Drivers of 1/10 drift and touring cars, and builders of small robot arms, need a steering servo that fits under a low deck. The product is a low-profile digital RC servo in the 12 kg·cm class, supplied with its output arm. It turns to the angle set by a pulse of 500 to 2,500 µs.

It drops into a bracket opening of 41.3 × 20.6 mm and is held by four screws on 48 × 10 mm. The output is the standard 25-tooth spline, 5.9 mm across, with an M3 screw. Existing steering links take M3 studs at 18.8 and 22.8 mm from the output axis. The receiver supplies 4.8 to 7.4 V through the standard three-way plug at 2.54 mm pitch, which stands 5 A for short times, and sits up to 280 mm away. Cars run in dust and spray. A full-turn version will be built from the same parts, so nothing may block rotation.

The buyer makes small geared drives. Its finest gear hob is module 0.3, and holes under 2 mm can only be drilled.

| Need | Target |
|---|---|
| Travel | 270° |
| Stall torque at 7.4 V | 1.42 N·m |
| Stall torque at 4.8 V | at least 1.1 N·m |
| Torque held for long, 25 °C air | 0.47 N·m |
| Speed at 7.4 V, no load | 667°/s |
| Short pull at the 22.8 mm stud | 6 kg |
| Free play at the output | at most 1° |
| Case height, with all that stands on its roof except the output | at most 33 mm |
| Mass with lead, without arm | at most 70 g |
| Protection | IP65 |
| Volume | 100,000 a year |

---

## What the link asks of motor and ratio

A 6 kg pull at the outer stud is 6 × 9.81 × 0.0228 = 1.34 N·m, just under stall. The inner stud is harder on the output: 1.42 / 0.0188 = 76 N sideways.

I take a brushed motor, 15.5 mm across and 15 long, that runs at 22,200 rpm against the gears' drag and stalls at 10.3 mN·m on 7.4 V. The speed target is 111 rpm, so the ratio may be at most 22,200 / 111 = 200. I estimate that greased meshes and pins pass 74 % of the torque, so the ratio must be at least 1.42 / (0.0103 × 0.74) = 186. The train has 32/9 × 35/10 × 34/9 × 38/9 = 198.

## Staying under 33 mm

Heights are from the foot.

| Choice | Alternative | Why it loses |
|---|---|---|
| Motor upright | Lying down | Saves only 0.8 mm of height, 15.5 against 16.3 with the terminals, and needs a right-angle mesh |
| Output wheel beside the motor, from 14.9 | The same train, all above the motor's deck at 19.2 | The deck beside the motor is at 14.5, so the roof's highest bump rises by 4.7 mm, from 29.25 to 33.95 |
| Four meshes | Three, at 5.8:1 each | With 9-tooth pinions the last wheel has 52 teeth, 21 mm across at module 0.4: wider than the opening |
| Steel in the last two meshes | Brass | 340 to 500 MPa at the tooth root; brass yields near 300 |
| Aluminium round the motor | Plastic | Its wall alone would cost about 51 K |

The first two gears lie above the motor. The third carries the drive down beside it: its wheel starts at 21.5, its pinion at 14.8. The gear deck follows this step, high over the motor and low under the output.

## Teeth that survive a stall

At stall the last mesh carries 1.42 / 0.0076 = 187 N. Over 5.9 mm of face at module 0.4 that is 79 MPa, or about 340 MPa at the root with a form factor near 4.3. The third mesh has only 2.2 mm of face at module 0.3 and reaches about 500 MPa. Both are case-hardened steel, which endures 850 MPa there; on the flank they see at most 1,970 MPa and bear 2,400. The first two meshes pair brass with hard-anodised aluminium and stay near 200 MPa at the root. Their flanks see 700 MPa at stall, and how long they last has to be worked out and tested.

A hob cannot run out against a wheel, so each compound gear is a pinion hobbed from end to end and pressed into a separate wheel. Gear bores are drilled, and the hardened pins are ground 0.03 mm smaller.

## Holding the output against a side pull

The output wheel carries both journals, in two 7 × 13 × 3 bearings with centres 12.5 mm apart. The link's pull, taken at the spline's tip, acts 7.8 mm above the upper one. Link and tooth forces, added as if they lined up, give at most 123 + 77 = 200 N on the upper bearing and 47 + 122 = 169 N on the lower. Each bears 276 N static.

Shaft and wheel are separate, so that the shaft can be stainless under its seal and the teeth hardened. A hexagon keys them, and a 0.025 mm press holds the shaft against a pull on the arm.

## Heat out, water out

At 0.47 N·m the motor takes about 1.2 A and loses 1.2² × 1.85 = 2.7 W. It is bonded into the aluminium middle case with heat-conducting silicone. The pocket is open toward the board and has about 390 mm² of wall. Through 2.2 mm of plastic there, the drop would be 2.7 × 0.0022 / (0.3 × 0.00039) = 51 K.

A 0.6 mm cord lies in each case joint, in a groove 0.44 deep: 27 % squeeze. O-rings seal the shaft and screw heads, and a rubber relief seals the lead.

## Sensing, board and wires

A potentiometer with a 330° track and no end stops sits under the output. An acetal coupling, tight in the wheel and on the sensor's flats, turns it without play.

The board lies beside the motor's foot, between a foam pad and three posts of the deck. It carries a regulator, a controller and a four-MOSFET bridge. The controller cuts the drive to 1.2 A after 2 s of stall, and off above 80 °C. A separate watchdog and a current limit of 3.6 A are still to be added. The lead has three 22 AWG cores and is about 320 mm long. Two motor and three sensor wires lie in loops, long enough to solder with the case open. No wire crosses a moving joint.

## Pieces at 100,000 a year

| Piece | Material | Process and what it asks |
|---|---|---|
| Top cover | PBT-GF30 | Moulded over three turned brass bushes; parted under the tabs, with draft both ways |
| Bottom cover, gear deck | PBT-GF30 | Moulded; gates kept off the seal faces |
| Middle case | Aluminium 6063-T6 | Sawn from hollow extrusion, so one section throughout; milled, anodised |
| Motor pinion, second wheel | Brass C360 | Turned, hobbed; the wheel is also broached |
| First wheel and pinion | Aluminium 7075-T6 | Turned, hobbed, hard-anodised, the wheel also broached; the wheels of both their meshes are cut thinner for the coat |
| Second pinion, third wheel and pinion | 16MnCr5 | Turned, hobbed, case-hardened; the wheel is also broached |
| Output wheel | 16MnCr5 | As above, then ground on journals and in the bore |
| Output shaft | Stainless 304 | Cold headed, hobbed, tapped, ground; shank under the spline's root; the spline, under module 0.24 (5.9 / 25), needs a finer hob than the buyer's 0.3 |
| Pins | 100Cr6 | Cut, hardened, ground |
| Coupling | Acetal | Moulded, gated off the gripping faces |
| Board; pad | FR4; foam | Etched and reflowed; die-cut |
| Strain relief | NBR | Moulded round a slide |
| Arm | Aluminium 6061-T6 | Milled, broached, tapped, anodised |

Motor, potentiometer, bearings, screws, O-rings and the lead with its plug are bought.

## Order of assembly, and opening it again

1. Fit bearing, motor and pins to the deck, then bond the motor into the middle case.
2. Lay the joint cord round the deck and slide in the output.
3. Add the first gear, then the third, whose wheel overlaps the first's, then the second, which lies over the third.
4. Lower the top cover with its bearing. The journals slide in by hand.
5. Fit the potentiometer from below and solder the wires with the bottom cover beside the case.
6. Close it with four 2 × 20 screws, which form 6.8 mm of thread in the top cover.

The same four screws open it, and the gears lift out. The bonded motor is replaced together with the middle case, and threads in plastic stand few reopenings.

## Check against the brief

| Target | Verdict |
|---|---|
| 270° travel, set by 500 to 2,500 µs | Travel met: 330° of track, no stop; the response to the pulse is to be tested |
| 1.42 N·m at 7.4 V | To be tested: 2.04 × 0.74 = 1.51 estimated; below 70 % efficiency it falls short |
| 1.1 N·m at 4.8 V | Missed: 1.51 × 4.8 / 7.4 = 0.98 |
| 0.47 N·m for long | To be tested: motor estimated 50 K over the air |
| 667°/s | To be tested: 22,200 / 198.5 rpm gives 671°/s, a thin margin |
| 6 kg at 22.8 mm | To be tested with the stall torque at 7.4 V: 1.34 N·m. At 4.8 V it pulls only 4.4 kg, or 5.5 with the stronger motor below; the buyer must be asked whether 6 kg is needed there. For long it carries 2.1 kg |
| Free play 1° | To be tested: about 0.9° estimated, 0.3° of it from the last mesh's 0.04 mm |
| Height 33 mm | Met: 29.25 over the highest bump |
| Mass 70 g | Met: about 60 g |
| IP65 | To be tested |
| Opening and screws | Met: 40.9 × 20.3 under the tabs; slotted holes cover 48 × 10 |
| Spline and link studs | Met but for the screw: 25 teeth, 5.9 mm, M3 thread; arm holes at 18.8 and 22.8. The arm's M3 screw is missing from the model and must be added |
| Plug, 5 A; 280 mm reach | Met: 3.6 A at stall; about 320 mm of lead |
| 100,000 a year | Not shown: the processes suit it, but cycle times and machines have to be worked out; not costed |

I do not accept the shortfall at 4.8 V: before release the motor must be made 25 % stronger at the same speed, for 0.98 × 1.25 = 1.22 N·m. How long a can that takes has to be worked out with the motor's maker; the gears over the motor, the upper bearing and the roof would rise with it, by at most 33 − 29.25 = 3.75 mm, and the mass by at most 70 − 60 = 10 g. The stronger motor would load every tooth 25 % harder at 7.4 V, so the controller must then limit the current to 3.6 A. The model still has the weaker motor and no such limit.

There is no brake, so the servo holds its angle only while powered. With no end stop, a controller fault can turn the output past its travel and swing a robot arm into someone's hand or face. The board therefore needs a separate watchdog that switches the bridge off when the controller hangs, and the controller must do so while the sensor reads more than 5° outside the travel, a margin that a small overshoot does not trip. Neither is in the model yet; both must be added and tested before release. The full-turn version is programmed without the second, which would stop its rotation. In this one, an output turned further out while unpowered has to be turned back by hand. The strain relief stands 3.5 mm out of the end wall, so the servo is tipped into its bracket lead first.

design.py (build123d, millimetres) builds the pieces and their assembly, and ends with product, the parts list, where each made piece names the folder of its shop programs. Its other words: bodies: what moves as one, the first standing still; joins: how the copies of a body hold; joints: a tree, each at 0 in the pose drawn; couples: gears, screws, belts and cables; cables: drawn only; order: each copy with the way it comes from, and how far; show: about six seconds of the product at work; beside: lies by the product; yearly: how many are made in a year; spec: the ratings, loads, sizes and flows of such a product; drives: what moves each axis; tools: tool points with their payload. Part 1 of 2:

FILE: design.py
"""Low-profile digital RC servo, 12 kg cm, 270 degrees, with its horn lying beside it."""

import math
from collections import namedtuple

from build123d import *


UP = (Align.CENTER, Align.CENTER, Align.MIN)
DOWN = (Align.CENTER, Align.CENTER, Align.MAX)


def polar(start, radius, degrees):
    return start[0] + radius * math.cos(math.radians(degrees)), start[1] + radius * math.sin(math.radians(degrees))


def moved(at, by):
    return at[0] + by[0], at[1] + by[1]


def bearing_to(start, end):
    return math.degrees(math.atan2(end[1] - start[1], end[0] - start[0]))


# Case. Its four pieces share one origin, the middle of the bottom face.
CASE_L, CASE_W, CASE_H, CORNER_R = 40.8, 20.2, 28.7, 1.4
BAND_Z, JOINT_Z = 3.8, 13.3  # lower and upper face of the aluminium middle case
DRAFT = 0.5
LEAD_IN = 0.3
WALL, ROOF = 1.15, 1.2  # of the top cover
SCREW_INSET, SCREW_D, SCREW_L, SCREW_HEAD_D, SCREW_HEAD_H = 2.7, 2, 20, 4.2, 1.25
SCREW_HOLE, SCREW_PILOT, SCREW_PILOT_DEPTH = 2.2, 1.65, 10  # the drafted pilot averages 0.8 d over 6.8 of thread
SCREW_X, SCREW_Y = CASE_L / 2 - SCREW_INSET, CASE_W / 2 - SCREW_INSET
SCREWS = [(i * SCREW_X, j * SCREW_Y) for i in (-1, 1) for j in (-1, 1)]

# Seals for IP65: the joint rings are squeezed by 27% and fill 78% of their grooves, the others are squeezed by 20%
CORD, SEAL_LAND, GROOVE_H, GROOVE_R, DECK_PLAY = 0.6, 0.36, 0.44, 0.5, 0.03
GROOVE_W = WALL + DECK_PLAY - SEAL_LAND  # the deck's edge is the upper groove's inner wall
SCREW_CORD, SCREW_RING_SEAT, SCREW_RING_ROOM = 0.5, 3.2, 0.4
SHAFT_CORD, SHAFT_SEAL_SEAT, SHAFT_SEAL_ROOM = 1, 6.6, 1.3

# Gear train: 32/9 x 35/10 x 34/9 x 38/9 = 198 to 1; teeth and pins run in lithium grease with MoS2
# The first two meshes are brass on hard-anodised aluminium: 200 MPa at the root and 700 on the flank at stall, 390 at the rated load.
# The last two are case-hardened steel: 500 MPa at the root (it endures 850) and 1970 on the flank at stall (it bears 2400).
Gear = namedtuple("Gear", "module teeth shift thinning")
PRESSURE_ANGLE, SHIFT, THINNING = 20, 0.45, 0.02
COATED_THINNING = 0.065  # a wheel whose mesh has an anodised gear: 0.06 of backlash is left after the coat
PINION_TIP_CUT, TOOTH_CHAMFER = 0.15, 0.1  # modules off a pinion's tips; at the ends of the teeth
MESHES = [(Gear(m, small, SHIFT, THINNING), Gear(m, large, -SHIFT, thinning))
          for m, small, large, thinning in ((0.3, 9, 32, COATED_THINNING), (0.3, 10, 35, COATED_THINNING), (0.3, 9, 34, THINNING), (0.4, 9, 38, THINNING))]
(MOTOR_PINION, FIRST_WHEEL), (FIRST_PINION, SECOND_WHEEL), (SECOND_PINION, THIRD_WHEEL), (THIRD_PINION, OUTPUT_WHEEL) = MESHES
CENTRES = [small.module * (small.teeth + large.teeth) / 2 for small, large in MESHES]
RATIOS = [large.teeth / small.teeth for small, large in MESHES]

# Axes. Each gear pin stands under a bump of the roof; the motor stands on the centre line.
OUTPUT_AT = (11.2, 0)
THIRD_AT = polar(OUTPUT_AT, CENTRES[3], 162.5)
SECOND_AT = polar(THIRD_AT, CENTRES[2], 177.5)
FIRST_AT = polar(SECOND_AT, CENTRES[1], 260)
MOTOR_AT = (FIRST_AT[0] - math.sqrt(CENTRES[0] ** 2 - FIRST_AT[1] ** 2), 0)
TRAVEL = 270

# Compound gears: a wheel pressed on the stub teeth of its pinion, up to a shoulder
Stage = namedtuple("Stage", "at bore pinion foot top wheel wheel_z face stub pilot wheel_below fit")
# Their bores are drilled, as no reamer or grinding quill is so fine
THIN_BORE, THICK_BORE, PIN_PLAY, END_PLAY = 1.2, 1.5, 0.03, 0.1
SOFT_FIT = (0.02, 0.02)  # how tight a brass or aluminium wheel is on its stub: over the tips, across each tooth
HARD_FIT = (0.015, -0.02)  # a hardened wheel on a hardened stub grips the tips alone, and its flanks have play
FIRST = Stage(FIRST_AT, THIN_BORE, FIRST_PINION, 19.7, 26, FIRST_WHEEL, 19.8, 1.2, 3.4, 2.7, True, SOFT_FIT)  # its wheel runs under the third wheel's teeth
SECOND = Stage(SECOND_AT, THIN_BORE, SECOND_PINION, 21.4, 26, SECOND_WHEEL, 24, 1.8, 3.1, 2.4, False, SOFT_FIT)  # the pinion stands proud, so the wheel clears the other two bushes
THIRD = Stage(THIRD_AT, THICK_BORE, THIRD_PINION, 14.8, 23.7, THIRD_WHEEL, 21.5, 2.2, 4.2, 3.2, False, HARD_FIT)
STAGES = [FIRST, SECOND, THIRD]
THIN_PIN, THICK_PIN = THIN_BORE - PIN_PLAY, THICK_BORE - PIN_PLAY
THIN_PIN_L, THICK_PIN_L, PIN_TOP, PIN_TAPER = 9.8, 16, 27.8, 0.2
PIN_PRESS, BEARING_PRESS = 0.014, 0.04  # of the pins' feet and the outer rings in their moulded seats
BUSH_D, BUSH_L, BUSH_Z = 3, 1.8, FIRST.top + END_PLAY
BUSH_NECK, BUSH_NECK_Z, BUSH_NECK_L = 2.4, 0.55, 0.8  # the cover is moulded into this groove

# Output: spline 25T x 5.9 with an M3 thread, the standard servo output
SPLINE_TEETH, SPLINE_D, SPLINE_ROOT, SPLINE_LAND, SPLINE_TOP, SPLINE_CHAMFER = 25, 5.9, 5.36, 0.08, 33.3, 0.6
HORN_THREAD, HORN_PITCH, THREAD_DEPTH, THREAD_DRILL_DEPTH, THREAD_MOUTH = 3, 0.5, 5.5, 7, 3.7
BEARING_BORE, BEARING_D, BEARING_W, LOWER_Z, UPPER_Z, JOURNAL_PLAY = 7, 13, 3, 11.5, 24, 0.01
RACE, RING_RELIEF = 0.25, 0.15  # share of a bearing's section that each ring takes; only the outer ring meets the seat's floor
OUTER_RING_BORE = BEARING_D - RACE * (BEARING_D - BEARING_BORE)
SEAL_Z = UPPER_Z + BEARING_W
SPLINE_Z = SEAL_Z + SHAFT_SEAL_ROOM
SHANK_D, HEX_AF, HEX_Z, HEX_L, HUB_PRESS = 5, 4.3, 15.5, 5.5, 0.025  # drive between shaft and wheel
OUTPUT_Z, OUTPUT_FACE, HUB_D = 14.9, 5.9, 7.8

# Motor
MOTOR_D, MOTOR_L, MOTOR_Z, MOTOR_SHAFT, MOTOR_SHAFT_L, MOTOR_BOSS, MOTOR_BOSS_H = 15.5, 15, 18, 1, 3.3, 5, 1
MOTOR_CAP, MOTOR_TAG_AT, MOTOR_TAG_L, MOTOR_PLAY, PILOT_PLAY = 1.5, (4, 3), 1.3, 0.1, 0.02
MOTOR_SCREW, MOTOR_SCREW_L, MOTOR_SCREW_R, MOTOR_SCREW_ANGLE, MOTOR_THREAD_L = 1.6, 3, 5, 60, 2.5
MOTOR_SCREWS = [polar((0, 0), r, MOTOR_SCREW_ANGLE) for r in (MOTOR_SCREW_R, -MOTOR_SCREW_R)]
MOTOR_PINION_Z, MOTOR_PINION_L, MOTOR_PINION_MOUTH, MOTOR_SHAFT_OVER = 19.6, 1.7, 0.1, 0.01
KNURL_D, KNURL_L, KNURL_RIDGES = 1.08, 1.1, 8  # the knurl grips even the widest drilled bore; the pinion's wall is 0.6 under its roots

# Potentiometer: its boss centres it in the deck and a pip clocks it
POT_D, POT_H, POT_Z, POT_BOSS, POT_BOSS_H = 10, 3, 10.2, 5, 0.9
POT_PIP_AT, POT_PIP_D = polar((0, 0), 4.1, 35), 1
POT_SHAFT, POT_FLATS, POT_SHAFT_L = 3, 2.4, 4.8
# An acetal coupling is tight in the wheel's hexagon and on the shaft's flats, and clear of its round sides
COUPLING_L, COUPLING_GRIP, COUPLING_ROOM = 3.6, 0.04, 0.06  # its lower face, which bears the gate's scar, stays 0.8 over the potentiometer
POT_EAR_AT, POT_EAR_W, POT_EAR_T = polar((0, 0), 8.4, 215), 3.6, 0.8
POT_SCREW, POT_SCREW_L, POT_SCREW_PILOT = 1.7, 5, 1.45
POT_TAG_PITCH, POT_TAG_L, POT_TAG_DROP, POT_TAG_ANGLE = 1.4, 1.6, 1.5, 125

# Top cover
SKIRT_GAP = 0.05  # its rim stays this far off the middle case, so that the screws clamp the deck
TAB_Z, TAB_T, TAB_SPAN, TAB_W, TAB_R, TAB_EDGE = 19.2, 2.2, 54.6, 18.6, 0.4, 0.15
MOUNT_PITCH, MOUNT_HOLE = (48, 10), 4.5  # standard servo mounting pattern
MOUNT_STRETCH, MOUNT_SLOT = 0.7, 3.3  # each hole is drawn out toward its open slot
RIB_END, RIB_W, RIB_H = 24.4, 1.4, 0.8
SHOULDER_Z, SHOULDER_LOW, SHOULDER_RISE_END, EDGE_R = 27.6, 26.1, -4, 0.5
CROWN_R, CROWN_START, CROWN_END_AT, CROWN_SIDE_SLOPE, CROWN_END_SLOPE, CROWN_BLEND = 8.5, -14.8, 10.7, 15, 28, 0.4
BUMP_D, BUMPS = 3.8, [((-5.9, -3.7), 0.4), ((-4.4, 3.3), 0.4), ((2, 2.9), 0.55)]  # place and height
GATE_AT, GATE_DIMPLE, GATE_DEPTH, GATE_D = (-5, 0.2), 2.2, 0.25, 0.9
SHAFT_HOLE, COLLAR_D, COLLAR_H = 6.3, 8.1, 0.4
RING_IN, RING_CREST, RING_OUT, RING_H, RING_RIM, RING_GAP = 5.1, 5.6, 6.5, 0.4, 0.15, 1.3
CORNER_BOSS_R, BUSH_BOSS_R, BUSH_PROUD, BEARING_WALL, WHEEL_ROOM, SLEEVE_ROOM = 2, 2.35, 0.2, 1, 0.25, 0.1
TIE_CORE_D, TIE_CORE_R, TIE_CORE_ANGLE = 1.5, 8.3, 32

# Middle case
CASE_WALL, BAY_START, BAY_R, LOBE_R, THROAT_W, THROAT_R = 1.5, -2.5, 2.1, 1.9, 8, 0.4
MOTOR_POCKET = MOTOR_D + 0.15  # neutral-curing (alkoxy), low-volatile, heat-conducting silicone adhesive fills the gap, 0.3 K/W

# Gear deck
DECK_T, SLEEVE_WALL, PIN_WALL, PIN_FLOOR = 1.2, 0.8, 0.9, 0.9
DECK_Z, SLEEVE_R = JOINT_Z + DECK_T, (MOTOR_D + MOTOR_PLAY) / 2 + SLEEVE_WALL
DECK_LEAD_IN, DECK_HOLE = 0.15, 2.1
CRUSH, CRUSH_RIB_R, CRUSH_RIB_AT = 0.04, 0.5, 4.2  # eight ribs on its edge, two at each corner, centre the cover without play
LIP_PLAY, LIP_T, LIP_H, LIP_SOLID_FROM = 0.1, 0.85, 0.9, 8
POSTS, POST_D = [(0.2, -5.6), (14.2, 5.6), (0, 6)], 1.6
SPRUE_AT, SPRUE_D, SPRUE_TAPER = polar(MOTOR_AT, 5.5, 150), 2, 1  # it stands on the motor's sleeve, clear of gears and screws
SPRUE_Z, SPRUE_CUT = MOTOR_Z + DECK_T, SECOND.foot - END_PLAY  # it is nipped off level with the highest boss

# Bottom cover
FLOOR, NOTCH_R, FOOT_R = 1.3, 2.2, 0.8
TRAY_WALL = 1.9

# Board, pad, strain relief and lead
BOARD_Z, BOARD_T, BOARD_PLAY, BOARD_END = 2.8, 0.8, 0.15, 17.2
LEAD_PADS = [(13.4, 1.8), (13.4, 0), (13.4, -1.8)]  # signal, supply, ground: under the board, in line with the lead
LEAD_PAD_SIZE = (3, 1.5)
MOTOR_PADS = [(0.1, 2), (0.1, -2)]
POT_PADS = [(7.4, 6.45), (7.4, 5.25), (7.4, 4.05)]  # 3.3 V, wiper, ground
PAD_AT, PAD_SIZE, PAD_R, PAD_T, PAD_RECESS = (5.5, 0), (8, 6), 1, 3, 0.4
MOTOR_WIRE_D, MOTOR_LOOP_Z = 0.9, (12, 10.6)
SENSOR_WIRE_D, SENSOR_LOOP_X, SENSOR_LOOP_PITCH, SENSOR_LOOP_Y = 0.6, 2.5, 1, (1, -0.8)
CORE_D, CORE_WEB, CORE_GRIP = 1.4, 0.4, 0.1
LEAD_Z = BOARD_Z - CORE_D / 2
RELIEF_NOTCH, RELIEF_FLOOR, RELIEF_SQUEEZE, RELIEF_FLANGE, RELIEF_COLLAR, RELIEF_NOSE = 5.6, 0.9, 0.15, 0.9, 0.7, 2.6
PLUG_L, PLUG_W, PLUG_T, PLUG_PITCH, PLUG_AT = 14, 7.9, 2.7, 2.54, (66, -47)

# Horn, 25T, with two M3 link holes
HORN_AT, HORN_ANGLE = (-9, -30.9), 4
HORN_R, HORN_TIP_R, HORN_TIP_AT, HORN_T, HORN_H, HORN_EDGE = 6.5, 3.9, 22.4, 3.3, 6, 0.3
HORN_LEDGE, HORN_BLEND, HORN_PAD_END, HORN_RAMP = 1.3, 0.5, 10.9, 41
HORN_HOLES, HORN_BORE, HORN_BORE_DEPTH, HORN_SCREW_HOLE = (18.8, 22.8), 6.6, 1.1, 3.2
HORN_BORE_MOUTH, HORN_HOLE_MOUTH, HORN_RELIEF, HORN_RELIEF_END = 0.4, 0.1, 0.4, 14.5
HORN_BOSS, SOCKET_DEPTH, SOCKET_CHIP_ROOM, SOCKET_PILOT, SOCKET_GRIP = 9, 3.1, 0.3, 5.4, 0.005  # a push fit on the flanks


# ---- Outlines that several pieces share ----

def level(z):
    return Plane.XY.offset(z)


def inner_outline(inset):
    """The case's outline moved in, with its corners about those of the ring's groove."""
    with BuildSketch() as outline:
        RectangleRounded(CASE_L - 2 * inset, CASE_W - 2 * inset, GROOVE_R + WALL - inset)
    return outline.sketch


def corner_blocks(radius):
    """Four blocks that reach from outside the corners to a radius past the screws."""
    size = 4 * SCREW_INSET
    reach = size / 2 - radius
    with BuildSketch() as blocks:
        with GridLocations(2 * (SCREW_X + reach), 2 * (SCREW_Y + reach), 2, 2):
            RectangleRounded(size, size, radius)
    return blocks.sketch


def bay_outline(inset=0):
    """The electronics bay of the middle case."""
    with BuildSketch() as bay:
        with Locations((BAY_START, 0)):
            Rectangle(CASE_L / 2 - CASE_WALL - BAY_START, CASE_W - 2 * CASE_WALL, align=(Align.MIN, Align.CENTER))
        with Locations(*SCREWS[2:]):
            Circle(LOBE_R, mode=Mode.SUBTRACT)
        fillet(bay.vertices(), BAY_R)
        if inset:
            offset(amount=-inset)
    return bay.sketch


def turned(profile, at=(0, 0)):
    """The solid of a (radius, z) profile about an upright axis."""
    with BuildPart() as solid:
        with BuildSketch(Plane(origin=(*at, 0), x_dir=(1, 0, 0), z_dir=(0, -1, 0))):
            Polygon(*profile, align=None)
        revolve(axis=Axis((*at, 0), (0, 0, 1)))
    return solid.part


def seat(d, mouth, floor, at, lead_in=LEAD_IN, draft=0):
    """A round hole from its mouth's height to its floor's, with a lead-in."""
    way = math.copysign(lead_in, floor - mouth)
    return turned([(0, mouth), (d / 2 + lead_in, mouth), (d / 2, mouth + way), (d / 2 - abs(floor - mouth) * math.tan(math.radians(draft)), floor), (0, floor)], at)


def drill_point(d):
    return d / 2 / math.tan(math.radians(118 / 2))


# ---- Top cover ----

def under_shoulder(drop):
    """Side view of all that lies under the shoulder, which falls toward the motor end."""
    end = CASE_L / 2 + 1
    with BuildSketch(Plane.XZ) as side:
        with BuildLine():
            Spline((-end, SHOULDER_LOW - drop), (SHOULDER_RISE_END, SHOULDER_Z - drop), tangents=((1, 0.02), (1, 0)))
            Polyline((SHOULDER_RISE_END, SHOULDER_Z - drop), (end, SHOULDER_Z - drop), (end, 0), (-end, 0), (-end, SHOULDER_LOW - drop))
        make_face()
    return side.sketch


def crown(inset):
    """The raised roof over the gears: bevelled at the motor end, round about the output."""
    with BuildPart() as roof:
        for z in (SHOULDER_LOW - ROOF - 0.2, CASE_H - inset):
            r = CROWN_R - inset + (CASE_H - z) * math.tan(math.radians(CROWN_SIDE_SLOPE))
            start = CROWN_START + inset * 1.1 - (CASE_H - z) * math.tan(math.radians(CROWN_END_SLOPE))
            with BuildSketch(level(z)) as plan:
                with BuildLine():
                    Polyline((CROWN_END_AT, r), (start, r), (start, -r), (CROWN_END_AT, -r))
                    ThreePointArc((CROWN_END_AT, -r), (CROWN_END_AT + r, 0), (CROWN_END_AT, r))
                make_face()
                fillet(plan.vertices().group_by(Axis.X)[0], EDGE_R + 0.2)
        loft(ruled=True)
        fillet(roof.edges().group_by(Axis.Z)[-1], EDGE_R)
    return roof.part


def crown_room(inset):
    """The hollow under the crown, up to the upper bearing's boss."""
    with BuildPart() as room:
        add(crown(inset))
        with BuildSketch(level(UPPER_Z)):
            with Locations((OUTPUT_AT[0] - BEARING_D / 3, 0)):
                Rectangle(CASE_L, CASE_L, align=(Align.MIN, Align.CENTER))
        extrude(amount=CASE_H - UPPER_Z, taper=-2 * DRAFT, mode=Mode.SUBTRACT)
    return room.part


def gear_room():
    """The hollow of the top cover, less its corner bosses, which bear on the deck."""
    with BuildPart() as room:
        with BuildSketch(level(DECK_Z)):
            add(inner_outline(WALL))
            with BuildSketch(mode=Mode.SUBTRACT):
                add(corner_blocks(CORNER_BOSS_R))
                for at, r in ((OUTPUT_AT, tip_radius(OUTPUT_WHEEL) + WHEEL_ROOM), (MOTOR_AT, SLEEVE_R + SLEEVE_ROOM)):
                    with Locations(at):  # the bosses are eased round the output wheel and the motor's sleeve
                        Circle(r, mode=Mode.SUBTRACT)
        extrude(amount=CASE_H - DECK_Z, taper=DRAFT)
        extrude(under_shoulder(ROOF), CASE_W, both=True, mode=Mode.INTERSECT)
        add(crown_room(ROOF))
        with BuildSketch(level(JOINT_Z)):  # mouth for the deck
            add(inner_outline(WALL))
        extrude(amount=DECK_T)
        with BuildSketch(level(JOINT_Z)):  # rebate for the joint ring
            add(inner_outline(SEAL_LAND))
        extrude(amount=GROOVE_H)
    return room.part


def tab_outline():
    with BuildSketch() as tabs:
        Rectangle(TAB_SPAN, TAB_W)
        with GridLocations(MOUNT_PITCH[0] + MOUNT_STRETCH, MOUNT_PITCH[1], 2, 2):
            SlotCenterToCenter(MOUNT_STRETCH, MOUNT_HOLE, mode=Mode.SUBTRACT)
        with GridLocations(TAB_SPAN, MOUNT_PITCH[1], 2, 2):
            Rectangle(TAB_SPAN - MOUNT_PITCH[0], MOUNT_SLOT, mode=Mode.SUBTRACT)
        fillet([v for v in tabs.vertices() if abs(v.X) > TAB_SPAN / 2 - 0.01], TAB_R)
    return tabs.sketch


def make_top_cover():
    swell = 2 * (TAB_Z - JOINT_Z) * math.tan(math.radians(DRAFT))  # the mould parts under the tabs
    boss_z, inside = BUSH_Z + BUSH_PROUD, CASE_H - ROOF / 2
    with BuildPart() as tabs:
        with BuildSketch(level(TAB_Z)):
            add(tab_outline())
        extrude(amount=TAB_T)
        fillet(tabs.edges().group_by(Axis.Z)[-1], TAB_EDGE)
    with BuildPart() as cover:
        with BuildSketch(level(TAB_Z)) as parting:
            RectangleRounded(CASE_L + swell, CASE_W + swell, CORNER_R)
        extrude(amount=CASE_H - TAB_Z, taper=DRAFT)
        extrude(under_shoulder(0), CASE_W, both=True, mode=Mode.INTERSECT)
        fillet([e for e in cover.edges() if e.bounding_box().min.Z > SHOULDER_LOW - 1 and max(abs(e.center().X) - CASE_L / 2, abs(e.center().Y) - CASE_W / 2) > -1], EDGE_R)
        extrude(parting.sketch, JOINT_Z + SKIRT_GAP - TAB_Z, taper=DRAFT)
        add(crown(0))
        fillet(cover.edges(Select.NEW), CROWN_BLEND)
        # Mounting tabs, each with a low rib
        add(tabs.part)
        with BuildSketch(level(TAB_Z + TAB_T)):
            SlotOverall(2 * RIB_END, RIB_W)
        extrude(amount=RIB_H)
        fillet(cover.edges().filter_by_position(Axis.Z, TAB_Z + TAB_T + RIB_H - 0.01, TAB_Z + TAB_T + RIB_H + 0.01).filter_by(lambda e: abs(e.center().X) > CASE_L / 2 + 0.5), 0.3)
        # Bumps behind the pin bushes, collar and segmented ring round the output
        for at, high in BUMPS:
            with Locations((*at, CASE_H)):
                Cylinder(BUMP_D / 2, high, align=UP)
            fillet(cover.edges(Select.LAST).sort_by(Axis.Z)[-1], high - 0.05)
        add(turned([(RING_IN, CASE_H), (RING_IN + 0.1, CASE_H + RING_H), (RING_CREST, CASE_H + RING_H), (RING_OUT - 0.1, CASE_H + RING_RIM), (RING_OUT, CASE_H)], OUTPUT_AT))
        with Locations((*OUTPUT_AT, CASE_H)):
            for turn in (0, 90):
                Box(2 * RING_OUT + 1, RING_GAP, 1, rotation=(0, 0, turn), align=UP, mode=Mode.SUBTRACT)
            Cone(COLLAR_D / 2, COLLAR_D / 2 - 0.1, COLLAR_H, align=UP)
        # The gate's scar stands in a dimple
        with Locations((*GATE_AT, CASE_H - GATE_DEPTH)):
            Cone(GATE_DIMPLE / 2 - GATE_DEPTH, GATE_DIMPLE / 2, GATE_DEPTH, align=UP, mode=Mode.SUBTRACT)
            Cylinder(GATE_D / 2, GATE_DEPTH + 0.1, align=UP)
        # Hollow, with bosses for the bushes and the upper bearing
        add(gear_room(), mode=Mode.SUBTRACT)
        for stage, z in zip(STAGES, (boss_z, boss_z, THIRD.top + END_PLAY)):
            with Locations((*stage.at, z)):
                Cone(BUSH_BOSS_R, BUSH_BOSS_R + (inside - z) * math.tan(math.radians(2 * DRAFT)), inside - z, align=UP)
        with Locations((THIRD_AT[0] + 0.2, THIRD_AT[1], boss_z)):  # half of this boss clears the second wheel; the rest keeps the third gear down
            Box(BUSH_D, 2 * BUSH_D, BUSH_D, align=(Align.MAX, Align.CENTER, Align.MAX), mode=Mode.SUBTRACT)
        with BuildSketch(level(UPPER_Z)):
            with Locations(OUTPUT_AT):
                Circle(BEARING_D / 2 + BEARING_WALL)
        extrude(amount=SHOULDER_Z - UPPER_Z, taper=-2 * DRAFT)
        with BuildSketch(level(UPPER_Z)):  # the bearing's boss is tied to the end wall and its corners
            Polygon(OUTPUT_AT, SCREWS[2], (CASE_L / 2 - WALL / 2, -SCREW_Y), (CASE_L / 2 - WALL / 2, SCREW_Y), SCREWS[3], align=None)
        extrude(amount=SHOULDER_Z - ROOF / 2 - UPPER_Z, taper=-2 * DRAFT)
        with BuildSketch(level(UPPER_Z)):  # the tie is cored out beside each corner
            with Locations(*(polar(OUTPUT_AT, TIE_CORE_R, side * TIE_CORE_ANGLE) for side in (1, -1))):
                Circle(TIE_CORE_D / 2)
        extrude(amount=SHOULDER_Z - ROOF - UPPER_Z, taper=2 * DRAFT, mode=Mode.SUBTRACT)
        for stage in STAGES:
            add(turned([(r, BUSH_Z + z) for r, z in [(0, 0), *BUSH_OUTLINE, (0, BUSH_L)]], stage.at), mode=Mode.SUBTRACT)
        with Locations((*THIRD_AT, boss_z)):
            Cone(BUSH_D / 2 + 0.05, BUSH_D / 2 + 0.02, boss_z - THIRD.top, align=DOWN, mode=Mode.SUBTRACT)
        add(seat(BEARING_D - BEARING_PRESS, UPPER_Z, SEAL_Z, OUTPUT_AT), mode=Mode.SUBTRACT)
        with Locations((*OUTPUT_AT, SEAL_Z)):
            Cylinder(OUTER_RING_BORE / 2, RING_RELIEF, align=UP, mode=Mode.SUBTRACT)
        add(seat(SHAFT_SEAL_SEAT, SEAL_Z + RING_RELIEF, SPLINE_Z, OUTPUT_AT, 0.2), mode=Mode.SUBTRACT)
        with Locations((*OUTPUT_AT, SPLINE_Z)):
            Cylinder(SHAFT_HOLE / 2, 2, align=UP, mode=Mode.SUBTRACT)
        for at in SCREWS:
            add(seat(SCREW_PILOT, DECK_Z, DECK_Z + SCREW_PILOT_DEPTH, at, 0.25, DRAFT), mode=Mode.SUBTRACT)
    return cover.part


# ---- Middle case, gear deck and bottom cover ----

def case_hollow(pocket):
    """Bay, motor pocket and the throat between them"""
    with BuildSketch() as hollow:
        add(bay_outline())
        with Locations(MOTOR_AT):
            Circle(pocket / 2)
            Rectangle(MOTOR_D, THROAT_W, align=(Align.MIN, Align.CENTER))
        fillet([v for v in hollow.vertices() if abs(abs(v.Y) - THROAT_W / 2) < 0.01 and v.X < 0], THROAT_R)
    return hollow.sketch


def make_middle_case():
    with BuildPart() as case:
        with BuildSketch(level(BAND_Z)):
            RectangleRounded(CASE_L, CASE_W, CORNER_R)
            add(case_hollow(MOTOR_POCKET), mode=Mode.SUBTRACT)
            with Locations(*SCREWS):
                Circle(SCREW_HOLE / 2, mode=Mode.SUBTRACT)
        extrude(amount=JOINT_Z - BAND_Z)
        add(seat(MOTOR_POCKET, JOINT_Z, JOINT_Z - 1, MOTOR_AT), mode=Mode.SUBTRACT)
    return case.part


def deck_flange():
    """Lies in the top cover's mouth; the case screws pass through it"""
    rib_inset = WALL - CRUSH + CRUSH_RIB_R
    with BuildPart() as flange:
        with BuildSketch(level(JOINT_Z)):
            add(inner_outline(WALL + DECK_PLAY))
        extrude(amount=DECK_T)
        chamfer(flange.edges().group_by(Axis.Z)[-1], DECK_LEAD_IN)
        for x, y in ((rib_inset, CRUSH_RIB_AT), (CRUSH_RIB_AT, rib_inset)):
            with Locations((0, 0, JOINT_Z)), GridLocations(CASE_L - 2 * x, CASE_W - 2 * y, 2, 2):
                add(turned([(0, 0), (CRUSH_RIB_R, 0), (CRUSH_RIB_R, DECK_T - LEAD_IN), (CRUSH_RIB_R - 0.4, DECK_T), (0, DECK_T)]))
        with Locations(*((*at, JOINT_Z) for at in SCREWS)):
            Cylinder(DECK_HOLE / 2, DECK_T, align=UP, mode=Mode.SUBTRACT)
    return flange.part


def deck_sprue(top):
    with BuildPart() as sprue:
        with BuildSketch(level(SPRUE_Z)):
            with Locations(SPRUE_AT):
                Circle(SPRUE_D / 2)
        extrude(amount=top - SPRUE_Z, taper=SPRUE_TAPER)
    return sprue.part


def make_gear_deck():
    """Carries motor, pins, lower bearing and potentiometer, and holds the board down: high over the motor, low under the output"""
    room_r, ear_at = SLEEVE_R - SLEEVE_WALL, moved(OUTPUT_AT, POT_EAR_AT)
    lean = math.tan(math.radians(DRAFT + 0.1))
    sleeve_top, third_foot = MOTOR_Z + DECK_T, PIN_TOP - THICK_PIN_L
    with BuildPart() as deck:
        add(deck_flange())
        with BuildSketch(level(JOINT_Z)):  # lip into the bay, filled in round the bearing
            add(bay_outline(LIP_PLAY))
            with BuildSketch(mode=Mode.SUBTRACT):
                add(bay_outline(LIP_PLAY + LIP_T))
                with Locations((LIP_SOLID_FROM, 0)):
                    Rectangle(CASE_L, CASE_W, align=(Align.MAX, Align.CENTER), mode=Mode.INTERSECT)
        extrude(amount=-LIP_H)
        # Upper side: motor sleeve and pin bosses
        standing = [(MOTOR_AT, SLEEVE_R, JOINT_Z, sleeve_top)]
        standing += [(stage.at, stage.bore / 2 + PIN_WALL, z, stage.foot - END_PLAY) for stage, z in zip(STAGES, (sleeve_top, sleeve_top, DECK_Z))]
        for at, r, z, top in standing:
            with Locations((*at, z)):
                Cone(r + (top - z) * lean, r, top - z, align=UP)
        add(deck_sprue(SPRUE_CUT))
        # Lower side: bosses for the third pin, the bearing and the potentiometer's screw, and three posts on the board
        hanging = [(THIRD_AT, THICK_BORE / 2 + 1.5 * PIN_WALL, third_foot - PIN_FLOOR), (OUTPUT_AT, BEARING_D / 2 + BEARING_WALL, POT_Z), (ear_at, POT_EAR_W / 2, POT_Z)]
        for at, r, z in hanging + [(post, POST_D / 2, BOARD_Z + BOARD_T) for post in POSTS]:
            with Locations((*at, z)):
                Cone(r, r + (JOINT_Z - z) * lean, JOINT_Z - z, align=UP)
        # Seats and holes
        with Locations((*MOTOR_AT, JOINT_Z)):
            Cone(room_r + (MOTOR_Z - JOINT_Z) * lean, room_r, MOTOR_Z - JOINT_Z, align=UP, mode=Mode.SUBTRACT)
        add(seat(MOTOR_BOSS + PILOT_PLAY, MOTOR_Z, sleeve_top, MOTOR_AT), mode=Mode.SUBTRACT)
        with Locations((*MOTOR_AT, MOTOR_Z)):
            with Locations(*MOTOR_SCREWS):
                Cylinder(MOTOR_SCREW / 2 + 0.1, DECK_T, align=UP, mode=Mode.SUBTRACT)
        for stage, floor in zip(STAGES, (MOTOR_Z, MOTOR_Z, third_foot)):
            add(seat(stage.bore - PIN_PLAY - PIN_PRESS, stage.foot - END_PLAY, floor, stage.at, 0.1), mode=Mode.SUBTRACT)
        add(seat(BEARING_D - BEARING_PRESS, DECK_Z, LOWER_Z, OUTPUT_AT), mode=Mode.SUBTRACT)
        with Locations((*OUTPUT_AT, LOWER_Z)):
            Cylinder(OUTER_RING_BORE / 2, RING_RELIEF, align=DOWN, mode=Mode.SUBTRACT)
        add(seat(POT_BOSS + PILOT_PLAY, POT_Z, LOWER_Z, OUTPUT_AT), mode=Mode.SUBTRACT)
        add(seat(POT_PIP_D + PILOT_PLAY, POT_Z, LOWER_Z, moved(OUTPUT_AT, POT_PIP_AT), 0.15), mode=Mode.SUBTRACT)
        add(seat(POT_SCREW_PILOT, POT_Z, DECK_Z, ear_at, 0.2), mode=Mode.SUBTRACT)
    return deck.part


def make_bottom_cover():
    with BuildPart() as cover:
        with BuildSketch(level(BAND_Z)):
            RectangleRounded(CASE_L, CASE_W, CORNER_R)
        extrude(amount=-BAND_Z, taper=2 * DRAFT)
        fillet(cover.edges().group_by(Axis.Z)[0], FOOT_R)
        extrude(corner_blocks(NOTCH_R), FLOOR, mode=Mode.SUBTRACT)  # the screw heads lie in these notches
        # Lip into the bay, tray, ring groove, lead notch and screw holes
        with BuildSketch(level(BAND_Z)):
            add(bay_outline(LIP_PLAY))
        extrude(amount=LIP_H)
        with BuildSketch(level(FLOOR)):
            Rectangle(CASE_L - 2 * TRAY_WALL, CASE_W - 2 * TRAY_WALL)
            add(corner_blocks(NOTCH_R + LIP_T), mode=Mode.SUBTRACT)
            with Locations((BAY_START - LIP_T / 2, 0)):
                Rectangle(CASE_L, CASE_W, align=(Align.MAX, Align.CENTER), mode=Mode.INTERSECT)
            add(bay_outline(LIP_PLAY + LIP_T))
            with Locations((BAY_START, 0)):
                Rectangle(4, THROAT_W + 2)
        extrude(amount=BAND_Z + LIP_H - FLOOR, taper=-DRAFT, mode=Mode.SUBTRACT)
        with BuildSketch(level(FLOOR)):  # recess for the foam pad
            with Locations(PAD_AT):
                RectangleRounded(*(size + 2 * LIP_PLAY for size in PAD_SIZE), PAD_R)
        extrude(amount=-PAD_RECESS, mode=Mode.SUBTRACT)
        with Locations((*MOTOR_AT, MOTOR_Z - MOTOR_L - 0.5)):
            Cylinder(MOTOR_D / 2 + 0.15, BAND_Z, align=UP, mode=Mode.SUBTRACT)
        with BuildSketch(level(BAND_Z)):
            add(inner_outline(SEAL_LAND))
            add(inner_outline(SEAL_LAND + GROOVE_W), mode=Mode.SUBTRACT)
        extrude(amount=-GROOVE_H, mode=Mode.SUBTRACT)
        with Locations((CASE_L / 2, 0, RELIEF_FLOOR)):
            Box(2 * (TRAY_WALL + 1), RELIEF_NOTCH, BAND_Z + LIP_H, align=UP, mode=Mode.SUBTRACT)
        with Locations((CASE_L / 2 - TRAY_WALL, 0, RELIEF_FLOOR)):
            Box(RELIEF_FLANGE + 1, RELIEF_NOTCH + 2 * RELIEF_COLLAR + 0.2, BAND_Z + LIP_H, align=(Align.MAX, Align.CENTER, Align.MIN), mode=Mode.SUBTRACT)
        with Locations(*((*at, FLOOR) for at in SCREWS)):
            Cylinder(SCREW_HOLE / 2, BAND_Z, align=UP, mode=Mode.SUBTRACT)
            Cylinder(SCREW_RING_SEAT / 2, SCREW_RING_ROOM, align=UP, mode=Mode.SUBTRACT)
    return cover.part


# ---- Gears ----

def tip_radius(gear):
    return gear.module * (gear.teeth / 2 + 1 + gear.shift - PINION_TIP_CUT * (gear.shift > 0))


def tooth_gaps(gear, thinner=0):
    """All gaps of an involute gear, with a tooth on +X."""
    m, z, x, thinning = gear
    angle = math.radians(PRESSURE_ANGLE)
    base, root, tip = m * z / 2 * math.cos(angle), m * (z / 2 - 1.25 + x), tip_radius(gear) + 0.01
    involute = lambda a: math.tan(a) - a
    tooth = (math.pi * m / 2 + 2 * x * m * math.tan(angle) - thinning - thinner) / (m * z) + involute(angle)
    half = lambda r: math.degrees(math.pi / z - tooth + involute(math.acos(min(base / r, 1))))
    start = max(base, root)
    with BuildSketch() as gap:
        with BuildLine():
            for side in (1, -1):
                flank = [polar((0, 0), r, side * half(r)) for r in (start, 0.6 * start + 0.4 * tip, tip)]
                ThreePointArc(*flank)
                Line(flank[-1], (tip + m, 0))
                if root < base:
                    Line(polar((0, 0), root, side * half(root)), flank[0])
            ThreePointArc(polar((0, 0), root, half(root)), (root, 0), polar((0, 0), root, -half(root)))
        make_face()
    with BuildSketch() as gaps:
        with PolarLocations(0, z, start_angle=180 / z):
            add(gap.sketch)
    return gaps.sketch


def stub_socket(stage):
    """The broached hole of a wheel, for its pinion's stub teeth."""
    tips, flanks = stage.fit
    with BuildSketch() as socket:
        Circle((stage.stub - tips) / 2)
        add(tooth_gaps(stage.pinion, flanks), mode=Mode.SUBTRACT)
        Circle(stage.pilot / 2)
    return socket.sketch


def disc_blank(gear, width):
    """Outside of a plain gear blank, as (radius, z) from the lower face to the upper."""
    tip, c = tip_radius(gear), TOOTH_CHAMFER
    return [(tip - c, 0), (tip, c), (tip, width - c), (tip - c, width)]


def pinion_blank(stage):
    """Outside of a pinion, from its toothed end at z = 0 to its stub end."""
    length, tip, stub, c = stage.top - stage.foot, tip_radius(stage.pinion), stage.stub / 2, TOOTH_CHAMFER
    shoulder = stage.top - stage.wheel_z - stage.face if stage.wheel_below else stage.wheel_z - stage.foot
    return [(tip - c, 0), (tip, c), (tip, shoulder), (stub, shoulder), (stub, length - c), (stub - c, length)]


def cut_gear(gear, blank, bore):
    with BuildPart() as part:
        add(turned([(bore / 2, blank[0][1]), *blank, (bore / 2, blank[-1][1])]))
        extrude(tooth_gaps(gear), blank[-1][1], mode=Mode.SUBTRACT)
    return part.part


def pinion_of(stage):
    return cut_gear(stage.pinion, pinion_blank(stage), stage.bore)


def wheel_of(stage):
    with BuildPart() as wheel:
        add(cut_gear(stage.wheel, disc_blank(stage.wheel, stage.face), stage.bore))
        extrude(stub_socket(stage), stage.face, mode=Mode.SUBTRACT)
    return wheel.part


def make_motor_pinion():
    with BuildPart() as pinion:
        add(cut_gear(MOTOR_PINION, disc_blank(MOTOR_PINION, MOTOR_PINION_L), MOTOR_SHAFT))
        add(seat(MOTOR_SHAFT, 0, MOTOR_PINION_L, (0, 0), MOTOR_PINION_MOUTH), mode=Mode.SUBTRACT)
    return pinion.part


def make_first_pinion():
    return pinion_of(FIRST)


def make_second_pinion():
    return pinion_of(SECOND)


def make_third_pinion():
    return pinion_of(THIRD)


def make_first_wheel():
    return wheel_of(FIRST)


def make_second_wheel():
    return wheel_of(SECOND)


def make_third_wheel():
    return wheel_of(THIRD)


def pin_outline(d, length):
    return [(d / 2 - PIN_TAPER / 2, 0), (d / 2, PIN_TAPER), (d / 2, length - PIN_TAPER), (d / 2 - PIN_TAPER / 2, length)]


def make_thin_pin():
    return turned([(0, 0), *pin_outline(THIN_PIN, THIN_PIN_L), (0, THIN_PIN_L)])


def make_thick_pin():
    return turned([(0, 0), *pin_outline(THICK_PIN, THICK_PIN_L), (0, THICK_PIN_L)])


BUSH_BLANK = [(BUSH_D / 2, 0), (BUSH_D / 2, BUSH_L - 0.1), (BUSH_D / 2 - 0.1, BUSH_L)]
BUSH_OUTLINE = [BUSH_BLANK[0], (BUSH_D / 2, BUSH_NECK_Z), (BUSH_NECK / 2, BUSH_NECK_Z), (BUSH_NECK / 2, BUSH_NECK_Z + BUSH_NECK_L), (BUSH_D / 2, BUSH_NECK_Z + BUSH_NECK_L), *BUSH_BLANK[1:]]
BUSH_MOUTH = 0.3


def bush_for(bore):
    r = bore / 2
    return turned([(r, BUSH_MOUTH), (r + BUSH_MOUTH, 0), *BUSH_OUTLINE, (r, BUSH_L)])


def make_thin_bush():
    return bush_for(THIN_BORE)


def make_thick_bush():
    return bush_for(THICK_BORE)


# ---- Output ----

def spline_gaps(play=0):
    """The 25 round-bottomed grooves of the servo spline."""
    tip = SPLINE_D / 2 + play + 0.01
    half = 180 / SPLINE_TEETH - math.degrees((SPLINE_LAND + 2 * play) / SPLINE_D)
    with BuildSketch() as gap:
        with BuildLine():
            ThreePointArc(polar((0, 0), tip, half), (SPLINE_ROOT / 2 + play, 0), polar((0, 0), tip, -half))
            Polyline(polar((0, 0), tip, -half), (tip + 0.3, 0), polar((0, 0), tip, half))
        make_face()
    with BuildSketch() as gaps:
        with PolarLocations(0, SPLINE_TEETH):
            add(gap.sketch)
    return gaps.sketch


# Shaft, from its hexagon end at z = 0. The shank lies under the spline's root, so the hob runs clear.
SHAFT_L, SHAFT_NECK = SPLINE_TOP - HEX_Z, SPLINE_Z - HEX_Z
SHAFT_OUTLINE = [(SHANK_D / 2 - LEAD_IN, 0), (SHANK_D / 2, LEAD_IN), (SHANK_D / 2, SHAFT_NECK), (SPLINE_D / 2, SHAFT_NECK),
                 (SPLINE_D / 2, SHAFT_L - SPLINE_CHAMFER), (SPLINE_D / 2 - SPLINE_CHAMFER, SHAFT_L)]


def make_output_shaft():
    core, thread, mouth = (HORN_THREAD - HORN_PITCH) / 2, HORN_THREAD / 2, THREAD_MOUTH / 2
    hole = [(mouth, 0), (thread, mouth - thread), (thread, THREAD_DEPTH), (core, THREAD_DEPTH), (core, THREAD_DRILL_DEPTH), (0, THREAD_DRILL_DEPTH + drill_point(2 * core))]
    with BuildPart() as shaft:
        add(turned([(0, 0), *SHAFT_OUTLINE, *((r, SHAFT_L - depth) for r, depth in hole)]))
        with BuildSketch(level(SHAFT_NECK)):
            add(spline_gaps())
        extrude(amount=SHAFT_L, mode=Mode.SUBTRACT)
        with BuildSketch():
            Circle(SPLINE_D / 2)
            RegularPolygon(HEX_AF / 2, 6, major_radius=False, mode=Mode.SUBTRACT)
        extrude(amount=HEX_L, mode=Mode.SUBTRACT)
    return shaft.part


# Wheel, from the end of its lower journal at z = 0. It carries both journals, and its shoulders lie between the inner rings
WHEEL_L, WHEEL_FOOT, WHEEL_SHOULDER = SEAL_Z - END_PLAY - LOWER_Z, OUTPUT_Z - LOWER_Z, UPPER_Z - END_PLAY - LOWER_Z
JOURNAL_D = BEARING_BORE - JOURNAL_PLAY
HUB_BORE, HUB_BORE_Z = SHANK_D - HUB_PRESS, HEX_Z + HEX_L - LOWER_Z  # the shaft is pressed home on this step
HUB_CLEAR = SHANK_D + 0.2  # the press stops short of the upper journal, which keeps its size
HEX_PLAY, HUB_MOUTH = 0.01, 0.2


def wheel_outline(journal=JOURNAL_D):
    r, end, hub = journal / 2, JOURNAL_D / 2 - LEAD_IN, HUB_D / 2
    return [(end, 0), (r, r - end), (r, BEARING_W), (hub, BEARING_W), (hub, WHEEL_FOOT),
            *((radius, WHEEL_FOOT + z) for radius, z in disc_blank(OUTPUT_WHEEL, OUTPUT_FACE)),
            (hub, WHEEL_FOOT + OUTPUT_FACE), (hub, WHEEL_SHOULDER), (r, WHEEL_SHOULDER), (r, WHEEL_L - r + end), (end, WHEEL_L)]


def hub_bore(bore=HUB_BORE):
    """From the upper end down to the step."""
    r, clear = bore / 2, HUB_CLEAR / 2
    return [(clear + HUB_MOUTH, WHEEL_L), (clear, WHEEL_L - HUB_MOUTH), (clear, WHEEL_SHOULDER), (r, WHEEL_SHOULDER - LEAD_IN), (r, HUB_BORE_Z)]


def hexagon(over):
    with BuildSketch() as section:
        RegularPolygon((HEX_AF + over) / 2, 6, major_radius=False)
    return section.sketch


def make_output_wheel():
    pilot = HEX_AF / 2
    with BuildPart() as wheel:
        add(turned(wheel_outline() + hub_bore() + [(pilot, HUB_BORE_Z), (pilot, LEAD_IN), (pilot + LEAD_IN, 0)]))
        extrude(tooth_gaps(OUTPUT_WHEEL), WHEEL_L, mode=Mode.SUBTRACT)
        extrude(hexagon(HEX_PLAY), HUB_BORE_Z, mode=Mode.SUBTRACT)
    return wheel.part


def make_coupling():
    """Pushed into the wheel's hexagon up to the shaft's end"""
    with BuildPart() as coupling:
        extrude(hexagon(HEX_PLAY + COUPLING_GRIP), COUPLING_L)
        chamfer(coupling.edges().group_by(Axis.Z)[-1], HUB_MOUTH)
        with BuildSketch():
            Circle((POT_SHAFT + COUPLING_ROOM) / 2)
            Rectangle(2 * POT_SHAFT, POT_FLATS - COUPLING_GRIP, mode=Mode.INTERSECT)
        extrude(amount=COUPLING_L, mode=Mode.SUBTRACT)
        chamfer(coupling.faces().sort_by(Axis.Z)[0].inner_wires()[0].edges(), HUB_MOUTH)
    return coupling.part


# ---- Horn ----

def horn_outline(inset=0):
    lean = math.degrees(math.acos((HORN_R - HORN_TIP_R) / HORN_TIP_AT))
    hub, tip = [[polar((x, 0), r - inset, side * lean) for side in (1, -1)] for x, r in ((0, HORN_R), (HORN_TIP_AT, HORN_TIP_R))]
    with BuildSketch() as outline:
        with BuildLine():
            ThreePointArc(hub[0], (inset - HORN_R, 0), hub[1])
            Line(hub[1], tip[1])
            ThreePointArc(tip[1], (HORN_TIP_AT + HORN_TIP_R - inset, 0), tip[0])
            Line(tip[0], hub[0])
        make_face()
    return outline.sketch


HORN_RAMP_FOOT = HORN_PAD_END + (HORN_H - HORN_T) * math.tan(math.radians(HORN_RAMP))


def horn_socket():
    with BuildSketch() as socket:
        Circle(SPLINE_D / 2)
        add(spline_gaps(-SOCKET_GRIP), mode=Mode.SUBTRACT)
    return socket.sketch

def make_horn():
    with BuildPart() as pad:
        extrude(horn_outline(), HORN_T)
        extrude(horn_outline(HORN_LEDGE), HORN_H)
        fillet(pad.edges(Select.NEW), HORN_BLEND)
        chamfer(pad.edges().group_by(Axis.Z)[-1], HORN_EDGE)
        add(turned([(0, HORN_T), (HORN_RAMP_FOOT, HORN_T), (HORN_PAD_END, HORN_H), (0, HORN_H)]), mode=Mode.INTERSECT)
    with BuildPart() as horn:
        extrude(horn_outline(), HORN_T)
        chamfer(horn.edges().group_by(Axis.Z)[-1], HORN_EDGE)
        add(pad.part)
        with BuildSketch():  # the underside is relieved between the spline's boss and the tip
            with Locations((HORN_RELIEF_END, 0)):
                Rectangle(2 * HORN_TIP_AT, 3 * HORN_R, align=(Align.MAX, Align.CENTER))
            Circle(HORN_BOSS / 2, mode=Mode.SUBTRACT)
        extrude(amount=HORN_RELIEF, mode=Mode.SUBTRACT)
        add(seat(HORN_BORE, HORN_H, HORN_H - HORN_BORE_DEPTH, (0, 0), HORN_BORE_MOUTH), mode=Mode.SUBTRACT)
        add(seat(HORN_SCREW_HOLE, HORN_H - HORN_BORE_DEPTH, 0, (0, 0), HORN_EDGE), mode=Mode.SUBTRACT)
        add(seat(SOCKET_PILOT, 0, SOCKET_DEPTH + SOCKET_CHIP_ROOM, (0, 0), HORN_BORE_MOUTH), mode=Mode.SUBTRACT)
        extrude(horn_socket(), SOCKET_DEPTH, mode=Mode.SUBTRACT)
        for x in HORN_HOLES:
            add(seat(HORN_THREAD, HORN_T, 0, (x, 0), HORN_HOLE_MOUTH), mode=Mode.SUBTRACT)
    return horn.part


# ---- Board, pad and strain relief ----

def board_outline():
    with BuildSketch() as outline:
        add(bay_outline(LIP_PLAY + LIP_T + BOARD_PLAY))
        with Locations((BOARD_END, 0)):
            Rectangle(CASE_L, CASE_W, align=(Align.MIN, Align.CENTER), mode=Mode.SUBTRACT)
    return outline.sketch


def make_board():
    with BuildPart() as board:
        extrude(board_outline(), BOARD_T)
    return board.part


def make_pad():
    with BuildPart() as pad:
        with BuildSketch():
            RectangleRounded(*PAD_SIZE, PAD_R)
        extrude(amount=PAD_T)
    return pad.part


def relief_passage(length):
    with BuildPart() as passage:
        with BuildSketch(Plane.YZ):  # the ribbon's section: three cores and the web between them
            with GridLocations(CORE_D, 0, 3, 1):
                Circle((CORE_D - CORE_GRIP) / 2)
            Rectangle(2 * CORE_D, CORE_WEB)
        extrude(amount=length, both=True)
    return passage.part


def relief_body():
    """Its origin is on the lead's axis, in the case's end face."""
    wide, high = RELIEF_NOTCH + 2 * RELIEF_SQUEEZE, BAND_Z - RELIEF_FLOOR + 2 * RELIEF_SQUEEZE
    with BuildPart() as relief:
        for start, length, w, h in ((-TRAY_WALL - RELIEF_FLANGE, RELIEF_FLANGE, RELIEF_NOTCH + 2 * RELIEF_COLLAR, high),
                                    (-TRAY_WALL, TRAY_WALL + RELIEF_FLANGE + RELIEF_NOSE, wide, high),
                                    (0, RELIEF_FLANGE, wide + 2 * RELIEF_COLLAR, high + RELIEF_COLLAR)):
            with BuildSketch(Plane.YZ.offset(start)):
                with Locations((0, (RELIEF_FLOOR + BAND_Z) / 2 - LEAD_Z)):
                    RectangleRounded(w, h, 0.4)
            extrude(amount=length)
        fillet(relief.edges().group_by(Axis.X)[-1], 0.3)
        with Locations((-SEAL_LAND - GROOVE_W / 2, 0, BAND_Z - GROOVE_H - LEAD_Z)):  # the joint ring's groove goes on across it
            Box(GROOVE_W, CASE_W, BAND_Z, align=UP, mode=Mode.SUBTRACT)
    return relief.part


def make_strain_relief():
    with BuildPart() as relief:
        add(relief_body())
        add(relief_passage(CASE_W), mode=Mode.SUBTRACT)
    return relief.part


# ---- Bought parts ----

def make_motor():
    with BuildPart() as motor:
        Cylinder(MOTOR_D / 2, MOTOR_L - MOTOR_CAP, align=DOWN)
        fillet(motor.edges().group_by(Axis.Z)[-1], 0.5)
        Cylinder(MOTOR_D / 2 - 0.3, MOTOR_L, align=DOWN)  # brush cap
        Cylinder(MOTOR_BOSS / 2, MOTOR_BOSS_H, align=UP)
        with Locations((0, 0, -MOTOR_L)):
            Cylinder(MOTOR_BOSS / 2 - 0.5, MOTOR_TAG_L, align=DOWN)  # rear bearing
            with Locations(*((MOTOR_TAG_AT[0], side * MOTOR_TAG_AT[1]) for side in (1, -1))):
                Box(0.3, 1.4, MOTOR_TAG_L, align=DOWN)  # solder tags
        with Locations((0, 0, MOTOR_BOSS_H)):
            Cylinder(MOTOR_SHAFT / 2 + 0.02, MOTOR_L + MOTOR_BOSS_H, align=DOWN, mode=Mode.SUBTRACT)
        with Locations(*MOTOR_SCREWS):
            Cylinder(MOTOR_SCREW / 2, MOTOR_THREAD_L, align=DOWN, mode=Mode.SUBTRACT)
    return motor.part


def make_rotor():
    r = (MOTOR_SHAFT + MOTOR_SHAFT_OVER) / 2
    with BuildPart() as rotor:
        add(turned([(0, -MOTOR_L), (r, -MOTOR_L), (r, MOTOR_SHAFT_L - 0.15), (r - 0.1, MOTOR_SHAFT_L), (0, MOTOR_SHAFT_L)]))
        with BuildSketch(level(MOTOR_PINION_Z + MOTOR_PINION_MOUTH - MOTOR_Z)):
            with PolarLocations(KNURL_D / 2 - 0.1, KNURL_RIDGES):
                RegularPolygon(0.1, 4)
        extrude(amount=KNURL_L)
    return rotor.part


def make_potentiometer():
    with BuildPart() as pot:
        Cylinder(POT_D / 2, POT_H, align=DOWN)
        Cylinder(POT_BOSS / 2, POT_BOSS_H, align=UP)
        with Locations(POT_PIP_AT):
            Cylinder(POT_PIP_D / 2, POT_BOSS_H, align=UP)
        with BuildSketch():
            SlotCenterPoint((POT_EAR_AT[0] / 2, POT_EAR_AT[1] / 2), POT_EAR_AT, POT_EAR_W)
            with Locations(POT_EAR_AT):
                Circle(POT_SCREW / 2 + 0.1, mode=Mode.SUBTRACT)
        extrude(amount=-POT_EAR_T)
        with Locations(Location((0, 0, -POT_TAG_DROP), (0, 0, POT_TAG_ANGLE))):
            with GridLocations(0, POT_TAG_PITCH, 1, 3):
                Box(POT_D / 2 + POT_TAG_L, 0.8, 0.3, align=(Align.MIN, Align.CENTER, Align.MIN))  # solder tags
        with Locations((0, 0, POT_BOSS_H)):
            Cylinder(POT_SHAFT / 2 + 0.02, POT_H, align=DOWN, mode=Mode.SUBTRACT)
    return pot.part


def make_potentiometer_shaft():
    with BuildPart() as shaft:
        add(turned([(0, 0), (POT_SHAFT / 2, 0), (POT_SHAFT / 2, POT_SHAFT_L - LEAD_IN), (POT_SHAFT / 2 - LEAD_IN - 0.1, POT_SHAFT_L), (0, POT_SHAFT_L)]))
        Box(2 * POT_SHAFT, POT_FLATS, POT_SHAFT_L, align=UP, mode=Mode.INTERSECT)
        with Locations((0, 0, POT_BOSS_H)):
            Cylinder(POT_SHAFT / 2, POT_H, align=DOWN)
    return shaft.part


def race(outer):
    """One ring of a ball bearing; balls and cage go with the outer one"""
    inside, outside, w = BEARING_BORE / 2, BEARING_D / 2, BEARING_W
    ring = RACE * (outside - inside)
    if not outer:
        return turned([(inside, 0), (inside + ring, 0), (inside + ring, w), (inside, w)])
    cage, back = inside + ring + 0.05, w / 4
    return turned([(outside, 0), (outside, w), (outside - ring, w), (outside - ring, w - back), (cage, w - back), (cage, back), (outside - ring, back), (outside - ring, 0)])


def make_upper_inner_ring():
    return race(False)


def make_upper_outer_ring():
    return race(True)


def make_lower_inner_ring():
    return race(False)


def make_lower_outer_ring():
    return race(True)


def pan_screw(d, length, head_d, head_h):
    with BuildPart() as screw:
        Cylinder(head_d / 2, head_h, align=UP)
        fillet(screw.edges().group_by(Axis.Z)[-1], head_h * 0.55)
        Cylinder(d / 2, length, align=DOWN)
        chamfer(screw.edges().group_by(Axis.Z)[0], d / 8)
        with BuildSketch(level(head_h)):  # cross recess
            Rectangle(head_d * 0.55, d / 4)
            Rectangle(d / 4, head_d * 0.55)
        extrude(amount=-head_h * 0.65, mode=Mode.SUBTRACT)
    return screw.part


def make_case_screw():
    return pan_screw(SCREW_D, SCREW_L, SCREW_HEAD_D, SCREW_HEAD_H)


def make_motor_screw():
    return pan_screw(MOTOR_SCREW, MOTOR_SCREW_L, 3.2, 1.3)


def make_potentiometer_screw():
    return pan_screw(POT_SCREW, POT_SCREW_L, 3.2, 1.1)


def o_ring(bore, cord):
    with BuildPart() as ring:
        Torus((bore + cord) / 2, cord / 2)
    return ring.part


def make_shaft_seal():
    return o_ring(SHANK_D, SHAFT_CORD)


def make_screw_seal():
    return o_ring(SCREW_D, SCREW_CORD)


def make_joint_seal():
    """A thin O-ring, as it lies stretched round the case."""
    path = inner_outline(SEAL_LAND + GROOVE_W / 2).face().outer_wire()
    with BuildPart() as ring:
        with BuildSketch(Plane(origin=path @ 0, z_dir=path % 0)):
            Circle(CORD / 2)
        sweep(path=path)
    return ring.part


def make_plug():
    """JR servo plug: three sockets at 2.54, keyed by two bevels. The lead enters at x = 0."""
    with BuildPart() as plug:
        Box(PLUG_L, PLUG_W, PLUG_T, align=(Align.MAX, Align.CENTER, Align.MIN))
        chamfer(plug.edges().filter_by(Axis.X).group_by(Axis.Z)[-1], 0.6)
        with GridLocations(0, PLUG_PITCH, 1, 3):
            with Locations((-PLUG_L, 0, PLUG_T / 2)):
                Box(12, 0.9, 0.9, mode=Mode.SUBTRACT)  # sockets
            with Locations((-PLUG_L / 2, 0, PLUG_T)):
                Box(3, 1.4, 0.8, mode=Mode.SUBTRACT)  # latch windows
    return plug.part


# ---- Placing ----

def meshed(wheel, wheel_at, wheel_turn, pinion, pinion_at):
    """The turn at which a pinion's teeth stand in its wheel's gaps."""
    way = bearing_to(wheel_at, pinion_at)
    return (way + 180 - (180 - wheel.teeth * (way - wheel_turn)) / pinion.teeth) % (360 / pinion.teeth)


THIRD_TURN = meshed(OUTPUT_WHEEL, OUTPUT_AT, 0, THIRD_PINION, THIRD_AT)
SECOND_TURN = meshed(THIRD_WHEEL, THIRD_AT, THIRD_TURN, SECOND_PINION, SECOND_AT)
FIRST_TURN = meshed(SECOND_WHEEL, SECOND_AT, SECOND_TURN, FIRST_PINION, FIRST_AT)
MOTOR_TURN = meshed(FIRST_WHEEL, FIRST_AT, FIRST_TURN, MOTOR_PINION, MOTOR_AT)


def place(at, z, turn=0, over=False):
    return Location((*at, z), (0, 0, turn)) * Location((0, 0, 0), (180 * over, 0, 0))


# The lead's middle line and the ribbon's twist: x, y, z, degrees from flat. It ends in one loose coil
LEAD_RUN = [(CASE_L / 2 - TRAY_WALL - RELIEF_FLANGE, 0, LEAD_Z, 0), (CASE_L / 2 + RELIEF_FLANGE + RELIEF_NOSE, 0, LEAD_Z, 0),
            (28.5, -0.6, 2.3, 20), (34, -0.6, 2.8, 45), (40, 0, 3.1, 60), (49, 0, 4.2, 65), (63, 0, 6.3, 65), (78, 0, 8.3, 70)]
COIL_AT, COIL_R, COIL_TOP, COIL_FOOT, COIL_STEPS = (93, -23.5), 23.5, 9.5, 2.3, 12
LEAD_RUN += [(*polar(COIL_AT, COIL_R, 90 - 45 * k), COIL_TOP + (COIL_FOOT - COIL_TOP) * k / COIL_STEPS, 90) for k in range(COIL_STEPS + 1)]
LEAD_RUN += [(PLUG_AT[0] + 12, PLUG_AT[1], 2, 40)]


def lead_core(k):
    """The way of one core, from its pad under the board to the plug: 0 white, 1 red, 2 black."""
    side = 1 - k
    way = [["frame", [LEAD_PADS[k][0] + LEAD_PAD_SIZE[0] / 2, LEAD_PADS[k][1], LEAD_Z], [1, 0, 0]]]
    for i, (x, y, z, twist) in enumerate(LEAD_RUN):
        before, after = LEAD_RUN[max(i - 1, 0)], LEAD_RUN[min(i + 1, len(LEAD_RUN) - 1)]
        along = Vector(1, 0, 0) if i < 2 else (Vector(after[:3]) - Vector(before[:3])).normalized()
        across = Vector(0, 0, 1).cross(along).normalized() * math.cos(math.radians(twist)) + Vector(0, 0, math.sin(math.radians(twist)))
        way.append(["frame", list(Vector(x, y, z) + across * side * CORE_D), list(along)])
    return way + [["frame", [PLUG_AT[0], PLUG_AT[1] - side * PLUG_PITCH, PLUG_T / 2], [-1, 0, 0]]]


def wire(*stops):
    return [["frame", list(point), list(Vector(way).normalized())] for point, way in stops]
